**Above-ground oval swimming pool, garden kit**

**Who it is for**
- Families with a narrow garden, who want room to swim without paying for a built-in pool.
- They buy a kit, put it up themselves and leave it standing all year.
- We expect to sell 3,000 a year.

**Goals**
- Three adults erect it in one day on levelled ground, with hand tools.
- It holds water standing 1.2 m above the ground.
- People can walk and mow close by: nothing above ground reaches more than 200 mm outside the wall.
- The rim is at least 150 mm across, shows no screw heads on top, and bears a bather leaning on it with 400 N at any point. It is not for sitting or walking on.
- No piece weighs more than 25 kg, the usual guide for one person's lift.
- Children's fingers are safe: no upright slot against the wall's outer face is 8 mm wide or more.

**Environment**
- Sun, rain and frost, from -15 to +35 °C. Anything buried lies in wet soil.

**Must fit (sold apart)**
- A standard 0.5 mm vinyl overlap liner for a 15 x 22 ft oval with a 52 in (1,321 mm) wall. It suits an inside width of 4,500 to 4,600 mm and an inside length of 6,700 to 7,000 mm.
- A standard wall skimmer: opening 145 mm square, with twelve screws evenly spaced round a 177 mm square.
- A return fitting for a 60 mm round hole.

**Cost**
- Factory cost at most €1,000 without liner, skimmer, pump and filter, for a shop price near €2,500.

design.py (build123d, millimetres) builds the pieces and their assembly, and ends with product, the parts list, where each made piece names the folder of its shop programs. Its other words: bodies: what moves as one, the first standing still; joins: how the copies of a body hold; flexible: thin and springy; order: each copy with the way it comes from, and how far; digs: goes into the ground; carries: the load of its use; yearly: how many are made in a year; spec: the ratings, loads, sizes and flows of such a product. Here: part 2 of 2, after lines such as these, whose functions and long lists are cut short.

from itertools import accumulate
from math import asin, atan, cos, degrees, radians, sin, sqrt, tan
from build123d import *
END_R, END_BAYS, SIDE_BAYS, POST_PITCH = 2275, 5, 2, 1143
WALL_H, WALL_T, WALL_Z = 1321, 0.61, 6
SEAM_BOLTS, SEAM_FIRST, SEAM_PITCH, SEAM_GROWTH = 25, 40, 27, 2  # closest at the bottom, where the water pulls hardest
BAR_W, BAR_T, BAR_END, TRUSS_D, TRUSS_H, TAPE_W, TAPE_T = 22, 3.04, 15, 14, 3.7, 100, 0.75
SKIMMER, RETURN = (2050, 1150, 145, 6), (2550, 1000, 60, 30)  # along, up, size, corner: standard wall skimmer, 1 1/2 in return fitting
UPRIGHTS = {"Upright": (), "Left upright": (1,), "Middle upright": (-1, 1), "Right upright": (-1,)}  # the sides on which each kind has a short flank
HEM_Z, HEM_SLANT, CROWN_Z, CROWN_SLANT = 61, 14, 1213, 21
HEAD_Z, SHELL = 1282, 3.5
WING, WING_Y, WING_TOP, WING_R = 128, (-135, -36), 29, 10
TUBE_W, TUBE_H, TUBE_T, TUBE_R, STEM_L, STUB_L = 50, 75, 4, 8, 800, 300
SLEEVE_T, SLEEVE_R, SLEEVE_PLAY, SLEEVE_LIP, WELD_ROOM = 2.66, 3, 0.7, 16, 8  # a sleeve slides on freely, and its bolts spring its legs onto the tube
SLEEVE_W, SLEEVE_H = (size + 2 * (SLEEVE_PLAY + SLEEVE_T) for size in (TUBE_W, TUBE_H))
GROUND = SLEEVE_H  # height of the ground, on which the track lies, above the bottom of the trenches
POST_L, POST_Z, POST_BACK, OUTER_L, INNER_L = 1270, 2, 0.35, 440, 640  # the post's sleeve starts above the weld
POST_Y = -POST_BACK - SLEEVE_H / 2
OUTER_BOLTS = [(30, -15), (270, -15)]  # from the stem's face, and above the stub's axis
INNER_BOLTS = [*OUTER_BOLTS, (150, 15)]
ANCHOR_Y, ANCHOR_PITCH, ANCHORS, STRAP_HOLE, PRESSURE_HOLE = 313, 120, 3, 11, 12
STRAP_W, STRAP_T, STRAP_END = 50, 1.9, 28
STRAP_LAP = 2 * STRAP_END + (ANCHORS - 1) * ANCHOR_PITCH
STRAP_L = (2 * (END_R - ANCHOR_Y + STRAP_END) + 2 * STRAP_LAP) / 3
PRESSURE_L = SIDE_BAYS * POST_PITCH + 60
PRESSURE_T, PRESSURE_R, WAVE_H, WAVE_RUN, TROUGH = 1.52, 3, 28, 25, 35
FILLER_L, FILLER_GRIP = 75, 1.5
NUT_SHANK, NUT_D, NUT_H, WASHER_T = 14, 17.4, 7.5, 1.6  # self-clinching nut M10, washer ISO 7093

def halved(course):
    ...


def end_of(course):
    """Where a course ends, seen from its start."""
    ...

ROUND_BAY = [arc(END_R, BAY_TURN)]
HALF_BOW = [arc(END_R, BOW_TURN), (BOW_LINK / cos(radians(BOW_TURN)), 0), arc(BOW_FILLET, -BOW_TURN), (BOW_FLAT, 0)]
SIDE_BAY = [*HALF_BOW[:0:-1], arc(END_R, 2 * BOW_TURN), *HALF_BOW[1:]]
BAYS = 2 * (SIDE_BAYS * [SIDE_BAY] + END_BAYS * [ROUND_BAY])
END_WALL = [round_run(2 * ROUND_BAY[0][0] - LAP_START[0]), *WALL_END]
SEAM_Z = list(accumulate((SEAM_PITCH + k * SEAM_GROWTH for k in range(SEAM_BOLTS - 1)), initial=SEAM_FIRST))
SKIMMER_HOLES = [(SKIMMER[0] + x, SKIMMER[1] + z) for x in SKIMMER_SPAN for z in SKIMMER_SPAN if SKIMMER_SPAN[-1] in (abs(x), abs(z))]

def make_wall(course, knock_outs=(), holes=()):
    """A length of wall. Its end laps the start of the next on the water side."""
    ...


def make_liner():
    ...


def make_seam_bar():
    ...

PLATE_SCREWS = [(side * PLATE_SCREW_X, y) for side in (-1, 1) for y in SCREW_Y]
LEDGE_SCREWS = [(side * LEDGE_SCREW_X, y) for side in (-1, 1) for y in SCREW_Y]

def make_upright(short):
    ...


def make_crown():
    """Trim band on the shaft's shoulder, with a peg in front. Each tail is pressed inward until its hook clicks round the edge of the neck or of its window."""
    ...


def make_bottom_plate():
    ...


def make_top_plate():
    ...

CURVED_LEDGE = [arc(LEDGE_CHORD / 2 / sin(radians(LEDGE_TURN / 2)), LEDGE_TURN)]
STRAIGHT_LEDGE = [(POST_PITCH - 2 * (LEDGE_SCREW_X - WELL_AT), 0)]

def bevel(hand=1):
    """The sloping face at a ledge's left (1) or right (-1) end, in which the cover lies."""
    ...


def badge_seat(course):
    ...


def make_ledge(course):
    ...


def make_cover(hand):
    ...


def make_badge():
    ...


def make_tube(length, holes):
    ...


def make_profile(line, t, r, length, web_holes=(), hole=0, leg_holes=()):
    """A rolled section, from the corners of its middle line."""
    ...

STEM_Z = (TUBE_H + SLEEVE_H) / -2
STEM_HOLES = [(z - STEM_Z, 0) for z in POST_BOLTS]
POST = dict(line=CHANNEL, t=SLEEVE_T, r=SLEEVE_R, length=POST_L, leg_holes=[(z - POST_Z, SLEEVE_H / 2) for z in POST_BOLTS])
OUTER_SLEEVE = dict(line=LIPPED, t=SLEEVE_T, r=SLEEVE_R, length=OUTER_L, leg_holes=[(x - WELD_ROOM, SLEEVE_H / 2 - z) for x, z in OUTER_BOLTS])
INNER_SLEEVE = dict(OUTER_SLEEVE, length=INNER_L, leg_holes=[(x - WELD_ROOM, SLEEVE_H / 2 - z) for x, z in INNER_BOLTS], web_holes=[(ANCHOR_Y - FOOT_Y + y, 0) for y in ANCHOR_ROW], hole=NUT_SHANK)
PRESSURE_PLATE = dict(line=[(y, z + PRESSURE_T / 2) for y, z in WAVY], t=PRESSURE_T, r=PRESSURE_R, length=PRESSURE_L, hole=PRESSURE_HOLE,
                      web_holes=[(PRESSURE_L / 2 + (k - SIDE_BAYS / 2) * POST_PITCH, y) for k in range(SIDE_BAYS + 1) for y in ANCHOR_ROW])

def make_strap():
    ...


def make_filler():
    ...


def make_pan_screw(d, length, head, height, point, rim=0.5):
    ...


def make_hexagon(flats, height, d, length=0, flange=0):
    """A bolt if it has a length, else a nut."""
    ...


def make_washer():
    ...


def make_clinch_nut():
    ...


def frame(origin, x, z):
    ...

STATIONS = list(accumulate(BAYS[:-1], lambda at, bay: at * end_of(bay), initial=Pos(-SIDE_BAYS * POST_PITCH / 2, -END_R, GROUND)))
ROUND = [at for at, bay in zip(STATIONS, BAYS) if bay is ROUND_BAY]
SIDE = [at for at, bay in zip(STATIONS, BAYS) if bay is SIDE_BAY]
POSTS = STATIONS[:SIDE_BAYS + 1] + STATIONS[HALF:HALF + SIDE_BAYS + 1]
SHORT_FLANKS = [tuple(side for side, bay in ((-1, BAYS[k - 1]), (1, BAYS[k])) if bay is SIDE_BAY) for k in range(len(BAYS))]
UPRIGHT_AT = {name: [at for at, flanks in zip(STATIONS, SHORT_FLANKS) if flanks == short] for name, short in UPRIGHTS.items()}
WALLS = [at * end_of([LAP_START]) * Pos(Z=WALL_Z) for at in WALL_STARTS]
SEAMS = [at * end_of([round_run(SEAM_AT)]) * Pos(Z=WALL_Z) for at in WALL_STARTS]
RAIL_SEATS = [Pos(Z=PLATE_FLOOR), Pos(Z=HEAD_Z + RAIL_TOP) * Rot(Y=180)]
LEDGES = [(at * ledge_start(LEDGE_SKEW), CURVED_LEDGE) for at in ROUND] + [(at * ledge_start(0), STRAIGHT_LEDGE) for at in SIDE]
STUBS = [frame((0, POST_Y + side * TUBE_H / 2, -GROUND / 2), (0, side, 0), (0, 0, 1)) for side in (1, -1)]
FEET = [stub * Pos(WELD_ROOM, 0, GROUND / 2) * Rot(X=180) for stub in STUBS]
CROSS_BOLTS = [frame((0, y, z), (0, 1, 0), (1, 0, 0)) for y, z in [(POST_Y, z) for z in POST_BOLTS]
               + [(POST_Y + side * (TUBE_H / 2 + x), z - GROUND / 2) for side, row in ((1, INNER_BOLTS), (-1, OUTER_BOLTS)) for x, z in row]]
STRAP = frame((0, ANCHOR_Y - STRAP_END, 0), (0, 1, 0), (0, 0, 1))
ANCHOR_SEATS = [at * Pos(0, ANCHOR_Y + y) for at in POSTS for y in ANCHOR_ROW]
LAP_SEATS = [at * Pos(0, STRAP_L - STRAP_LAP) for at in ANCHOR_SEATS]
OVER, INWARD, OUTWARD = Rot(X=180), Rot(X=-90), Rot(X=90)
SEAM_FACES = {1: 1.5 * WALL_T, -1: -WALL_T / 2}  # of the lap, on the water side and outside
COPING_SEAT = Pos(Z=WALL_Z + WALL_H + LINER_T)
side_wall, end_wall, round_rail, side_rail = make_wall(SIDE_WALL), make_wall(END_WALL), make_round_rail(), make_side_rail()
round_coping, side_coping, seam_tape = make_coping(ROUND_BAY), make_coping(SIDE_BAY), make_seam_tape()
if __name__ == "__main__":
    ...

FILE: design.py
    bottom_plate, crown, top_plate = make_bottom_plate(), make_crown(), make_top_plate()
    upright, left_upright, middle_upright, right_upright = (make_upright(short) for short in UPRIGHTS.values())

    curved_ledge, straight_ledge = make_ledge(CURVED_LEDGE), make_ledge(STRAIGHT_LEDGE)
    left_cover, right_cover, badge = make_cover(1), make_cover(-1), make_badge()
    stem, inner_stub, outer_stub = make_tube(STEM_L, STEM_HOLES), make_tube(STUB_L, INNER_BOLTS), make_tube(STUB_L, OUTER_BOLTS)
    post, inner_sleeve, outer_sleeve, pressure_plate = (make_profile(**sizes) for sizes in (POST, INNER_SLEEVE, OUTER_SLEEVE, PRESSURE_PLATE))
    strap, filler, seam_bar, washer, clinch_nut = make_strap(), make_filler(), make_seam_bar(), make_washer(), make_clinch_nut()
    plate_screw, ledge_screw = (make_pan_screw(5.5, length, 10.4, 4.56, 4.4) for length in (19, 32))
    seam_bolt, seam_nut = make_pan_screw(6, 16, TRUSS_D, TRUSS_H, 0.6, rim=0.2), make_hexagon(10, 6, 6, flange=14.2)
    sleeve_bolt, sleeve_nut = make_hexagon(10, 4, 6, 65), make_hexagon(10, 5.2, 6)
    strap_bolt, strap_nut = make_hexagon(16, 6.4, 10, 16), make_hexagon(16, 8.4, 10)
    assembly = Compound(children=[
        *[at * side_wall for at in WALLS[::3]],  # Side wall
        WALLS[1] * make_wall(END_WALL, [SKIMMER, RETURN], SKIMMER_HOLES),  # Skimmer wall-1
        *[at * end_wall for at in (WALLS[2], *WALLS[4:])],  # End wall
        STATIONS[0] * make_liner(),  # Liner-1
        *[at * COPING_SEAT * round_coping for at in ROUND],  # Round coping
        *[at * COPING_SEAT * side_coping for at in SIDE],  # Side coping
        *[at * frame((0, y, SEAM_FIRST - BAR_END), (0, 0, 1), (0, side, 0)) * seam_bar for at in SEAMS for side, y in SEAM_FACES.items()],  # Seam bar
        *[at * Pos(0, SEAM_FACES[1] + BAR_T, z) * INWARD * seam_bolt for at in SEAMS for z in SEAM_Z],  # Seam bolt
        *[at * Pos(0, SEAM_FACES[-1] - BAR_T, z) * OUTWARD * seam_nut for at in SEAMS for z in SEAM_Z],  # Seam nut
        *[at * Pos(Z=SEAM_FIRST - BAR_END) * seam_tape for at in SEAMS],  # Seam tape
        *[at * end_of(halved(ROUND_BAY)) * seat * round_rail for seat in RAIL_SEATS for at in ROUND],  # Round rail
        *[at * end_of(HALF_BOW[::-1]) * seat * side_rail for seat in RAIL_SEATS for at in SIDE],  # Side rail
        *[at * bottom_plate for at in STATIONS],  # Bottom plate
        *[at * upright for at in UPRIGHT_AT["Upright"]],  # Upright
        *[at * left_upright for at in UPRIGHT_AT["Left upright"]],  # Left upright
        *[at * middle_upright for at in UPRIGHT_AT["Middle upright"]],  # Middle upright
        *[at * right_upright for at in UPRIGHT_AT["Right upright"]],  # Right upright
        *[at * Pos(Z=CROWN_Z) * crown for at in STATIONS],  # Crown
        *[at * Pos(Z=HEAD_Z) * top_plate for at in STATIONS],  # Top plate
        *[at * curved_ledge for at, course in LEDGES if course is CURVED_LEDGE],  # Curved ledge
        *[at * straight_ledge for at, course in LEDGES if course is STRAIGHT_LEDGE],  # Straight ledge
        *[at * bevel(1).location * left_cover for at, course in LEDGES],  # Left cover
        *[at * end_of(course) * bevel(-1).location * right_cover for at, course in LEDGES],  # Right cover
        *[at * badge_seat(course) * badge for at, course in LEDGES],  # Badge
        *[at * Pos(x, y, HEAD_Z + WING_TOP) * plate_screw for at in STATIONS for x, y in PLATE_SCREWS],  # Plate screw
        *[at * Pos(x, y, HEAD_Z + WING_TOP + SHELL) * washer for at in STATIONS for x, y in LEDGE_SCREWS],  # Washer
        *[at * Pos(x, y, HEAD_Z + WING_TOP + SHELL + WASHER_T) * ledge_screw for at in STATIONS for x, y in LEDGE_SCREWS],  # Ledge screw
        *[at * frame((0, POST_Y, STEM_Z), (0, 0, 1), (0, -1, 0)) * stem for at in POSTS],  # Stem
        *[at * STUBS[0] * inner_stub for at in POSTS],  # Inner stub
        *[at * STUBS[1] * outer_stub for at in POSTS],  # Outer stub
        *[at * frame((0, -POST_BACK, POST_Z), (0, 0, 1), (0, -1, 0)) * post for at in POSTS],  # Post sleeve
        *[at * FEET[0] * inner_sleeve for at in POSTS],  # Inner sleeve
        *[at * FEET[1] * outer_sleeve for at in POSTS],  # Outer sleeve
        *[at * FEET[0] * Pos(INNER_L - FILLER_L, 0, SLEEVE_H / 2) * filler for at in POSTS],  # Filler
        *[at * seat * Pos(Z=SLEEVE_W / 2) * sleeve_bolt for at in POSTS for seat in CROSS_BOLTS],  # Sleeve bolt
        *[at * seat * OVER * Pos(Z=SLEEVE_W / 2) * sleeve_nut for at in POSTS for seat in CROSS_BOLTS],  # Sleeve nut
        *[at * Pos(Z=-SLEEVE_T) * OVER * clinch_nut for at in ANCHOR_SEATS],  # Anchor nut
        *[at * STRAP * strap for at in POSTS],  # Strap
        *[at * STRAP * Pos(STRAP_L - STRAP_LAP, 0, STRAP_T) * strap for at in POSTS[:SIDE_BAYS + 1]],  # Strap
        *[at * Pos(-PRESSURE_L / 2, ANCHOR_Y, STRAP_T) * pressure_plate for at in POSTS[1::SIDE_BAYS + 1]],  # Pressure plate
        *[at * Pos(Z=STRAP_T + PRESSURE_T) * strap_bolt for at in ANCHOR_SEATS],  # Strap bolt
        *[at * Pos(Z=2 * STRAP_T) * strap_bolt for at in LAP_SEATS],  # Strap bolt
        *[at * OVER * strap_nut for at in LAP_SEATS],  # Strap nut
    ])


def copies(name, count, first=1):
    return [f"{name}-{n}" for n in range(first, first + count)]


def put(names, way=(0, 0, 1), travel=60, at=Location()):
    """A step of assembly, with its way given in a station's frame."""
    return {"put": names, "from": [round(v, 6) for v in (at * Pos(*way)).position - at.position], "travel": travel}


def made(names, material, finish):
    return {name: {"folder": name.lower().replace(" ", "_"), "material": material, "finish": finish} for name in names}


def bought(name, finish, grams, d=0, pitch=0, reach=0):
    thread = {"threads": [{"male": reach < 0, "d": d, "pitch": pitch, "from": [0, 0, 0], "to": [0, 0, reach]}]} if d else {}
    return {"bought": name, "material": finish, "finish": finish, "grams": grams, **thread}


def buttress_steps(n, at):
    bolts, nuts = (copies(name, len(CROSS_BOLTS), (n - 1) * len(CROSS_BOLTS) + 1) for name in ("Sleeve bolt", "Sleeve nut"))
    return [
        {"group": f"foot {n}", "steps": [{"put": [f"Inner sleeve-{n}"]}, put(copies("Anchor nut", ANCHORS, (n - 1) * ANCHORS + 1), (0, 0, -1), 100)]},
        {"group": f"buttress {n}", "steps": [
            {"put": [f"Stem-{n}"]}, put([f"Inner stub-{n}"], (0, 1, 0), at=at), put([f"Outer stub-{n}"], (0, -1, 0), at=at),
            put([f"@foot {n}"], (0, 1, 0), STUB_L, at), put([f"Outer sleeve-{n}"], (0, -1, 0), STUB_L, at), put([f"Post sleeve-{n}"], travel=STEM_L),
            put(bolts, (1, 0, 0), 80, at), put(nuts, (-1, 0, 0), 20, at), put([f"Filler-{n}"], (0, 1, 0), FILLER_L + 10, at)]},
        put([f"@buttress {n}"], travel=200)]


def seam_steps(n, at):
    bolts, nuts = (copies(name, SEAM_BOLTS, (n - 1) * SEAM_BOLTS + 1) for name in ("Seam bolt", "Seam nut"))
    return [put([f"Seam bar-{2 * n - 1}"], (0, 1, 0), at=at), put([f"Seam bar-{2 * n}"], (0, -1, 0), at=at), put(bolts, (0, 1, 0), 30, at), put(nuts, (0, -1, 0), 20, at),
            put([f"Seam tape-{n}"], (0, 1, 0), 30, at)]


COUNT, TIES = len(STATIONS), SIDE_BAYS + 1
WALL_NAMES = ["Side wall-1", "Skimmer wall-1", "End wall-1", "Side wall-2", "End wall-2", "End wall-3"]
UPRIGHT_NAMES = [f"{name}-{SHORT_FLANKS[:n].count(flanks)}" for n, flanks in enumerate(SHORT_FLANKS, 1) for name, short in UPRIGHTS.items() if flanks == short]
COPINGS = copies("Round coping", len(ROUND)) + copies("Side coping", len(SIDE))
LEDGE_NAMES = copies("Curved ledge", len(ROUND)) + copies("Straight ledge", len(SIDE))
LOWER_RAILS = copies("Round rail", len(ROUND)) + copies("Side rail", len(SIDE))
RAIL_BAYS = [k for kind in (ROUND_BAY, SIDE_BAY) for k, bay in enumerate(BAYS) if bay is kind]
UPPER_RAILS = copies("Round rail", len(ROUND), len(ROUND) + 1) + copies("Side rail", len(SIDE), len(SIDE) + 1)

product = {
    "name": "Above-ground oval pool, 15 x 22 ft",
    "yearly": 3000,
    "pieces": {
        **made(["Side wall", "End wall", "Skimmer wall"], "galvanised steel S250GD", "#e4e6e6 paint"),
        **made(["Round rail", "Side rail", "Bottom plate", *UPRIGHTS, "Crown", "Top plate", "Left cover", "Right cover", "Badge"], "PP", "#f2f2ee plastic"),  # a UV-stabilised grade
        **made(["Curved ledge", "Straight ledge"], "PP GF30", "#f2f2ee plastic"),  # 30% glass, UV-stabilised too
        **made(["Seam bar", "Post sleeve", "Inner sleeve", "Outer sleeve", "Pressure plate", "Strap"], "galvanised steel S250GD", "zinc steel"),
        **made(["Stem", "Inner stub", "Outer stub"], "structural steel S355", "zinc steel"),
        **made(["Filler"], "foam", "light grey plastic"),  # extruded polystyrene
        "Liner": {"bought": "overlap pool liner, vinyl 0.5 mm, oval 15 x 22 ft x 52 in", "material": "PVC", "finish": "#e2eef4 plastic", "grams": 33000, "flexible": True},  # sold apart from the kit
        **{name: {"bought": f"pool liner coping strip, PVC channel, cut to {inches} in", "material": "PVC", "finish": "white plastic", "grams": grams, "flexible": True}
           for name, inches, grams in (("Round coping", 56, 75), ("Side coping", 45, 60))},
        "Seam tape": {"bought": "waterproof vinyl tape 2 in, laid in three layers", "material": "PVC", "finish": "grey plastic", "grams": 130, "flexible": True},
        "Seam bolt": bought("truss head screw M6x16, cross recess, A2", "stainless steel", 5.5, 6, 1, -16),
        "Seam nut": bought("serrated flange nut M6, A2, DIN 6923", "stainless steel", 3.8, 6, 1, 6),
        "Plate screw": {"bought": "TAPPING 5.5x19", "finish": "stainless steel"},
        "Ledge screw": {"bought": "TAPPING 5.5x32", "finish": "stainless steel"},
        "Washer": bought("large washer ISO7093 M6, 18 x 1.6, A2", "stainless steel", 2.8),
        "Sleeve bolt": {"bought": "ISO4017 M6x65", "finish": "stainless steel"},  # all buried bolts and nuts are A2-70
        "Sleeve nut": {"bought": "ISO4032 M6", "finish": "stainless steel"},
        "Anchor nut": bought("self-clinching nut M10, stainless, for sheet from 2.3 mm", "stainless steel", 11, 10, 1.5, NUT_H),
        "Strap bolt": {"bought": "ISO4017 M10x16", "finish": "stainless steel"},
        "Strap nut": {"bought": "ISO4032 M10", "finish": "stainless steel"},
    },
    "bodies": {"pool": []},
    "joins": [
        *[[f"{stub}-{n}", f"Stem-{n}", "weld"] for n in range(1, len(POSTS) + 1) for stub in ("Inner stub", "Outer stub")],  # MIG, 4 mm all round, before galvanising
        *[[nut, f"Inner sleeve-{k // ANCHORS + 1}", "press"] for k, nut in enumerate(copies("Anchor nut", len(ANCHOR_SEATS)))],  # clinched, and drawn home by its bolt
        *[[f"Filler-{n}", f"Inner sleeve-{n}", "press"] for n in range(1, len(POSTS) + 1)],
        *[[rail, f"Bottom plate-{(k + end) % COUNT + 1}", "snap"] for rail, k in zip(LOWER_RAILS, RAIL_BAYS) for end in (0, 1)],  # latched down, but free to slide between the stops
        *[[tape, wall, "glue"] for tape, wall in zip(copies("Seam tape", len(SEAMS)), WALL_NAMES)],  # self-adhesive
        *[[coping, "Liner-1", "clamp"] for coping in COPINGS],
        *[[rail, coping, "rests"] for rail, coping in zip(UPPER_RAILS, COPINGS)],  # astride the coping, and kept there by the top plates
        *[[f"{part}-{n}", name, "snap"] for n, name in enumerate(UPRIGHT_NAMES, 1) for part in ("Bottom plate", "Crown")],
        *[[f"{lid}-{n}", ledge, "snap"] for n, ledge in enumerate(LEDGE_NAMES, 1) for lid in ("Left cover", "Right cover", "Badge")],
    ],

    "order": [
        *[step for n, at in enumerate(POSTS, 1) for step in buttress_steps(n, at)],
        put(copies("Strap", 2 * TIES)), put(copies("Pressure plate", 2)), put(copies("Strap bolt", len(ANCHOR_SEATS))),
        put(copies("Strap", TIES, 2 * TIES + 1)), put(copies("Strap bolt", len(LAP_SEATS), len(ANCHOR_SEATS) + 1)), put(copies("Strap nut", len(LAP_SEATS)), (0, 0, -1), 20),
        put(copies("Bottom plate", COUNT), travel=POST_L + 20), put(LOWER_RAILS),
        *[put([wall], travel=POST_L + 20) for wall in WALL_NAMES],
        *[step for n, at in enumerate(SEAMS, 1) for step in seam_steps(n, at)],
        put(["Liner-1"], travel=WALL_H), put(COPINGS), put(UPRIGHT_NAMES, travel=WALL_H + 20), put(UPPER_RAILS),
        put(copies("Top plate", COUNT)), put(copies("Plate screw", 4 * COUNT)),
        put(LEDGE_NAMES, travel=100), put(copies("Washer", 4 * COUNT)), put(copies("Ledge screw", 4 * COUNT)),
        *[put([f"{lid}-{n}"], (0, 0, 1), 30, at * seat) for n, (at, course) in enumerate(LEDGES, 1)
          for lid, seat in (("Left cover", bevel(1).location), ("Right cover", end_of(course) * bevel(-1).location), ("Badge", badge_seat(course)))],
        *[put([f"Crown-{n}"], (0, -1, 0), 150, at) for n, at in enumerate(STATIONS, 1)],
    ],

    "digs": [name for kind in ("Stem", "Inner stub", "Outer stub", "Inner sleeve", "Outer sleeve") for name in copies(kind, len(POSTS))],
    "carries": [{"on": ["Curved ledge-3"], "newtons": 400}, {"on": ["Straight ledge-1"], "newtons": 400}],  # a bather leans on a ledge
    "spec": {
        "size": [7110, 5600, 1440],
        "loads": [{"on": "Post sleeve-2", "newtons": 8100, "way": [0, -1, 0], "at": [0, -END_R - POST_BACK, GROUND + 400]}],  # 1.2 m of water on a middle post, held down by the water on the pressure plate
    },
}
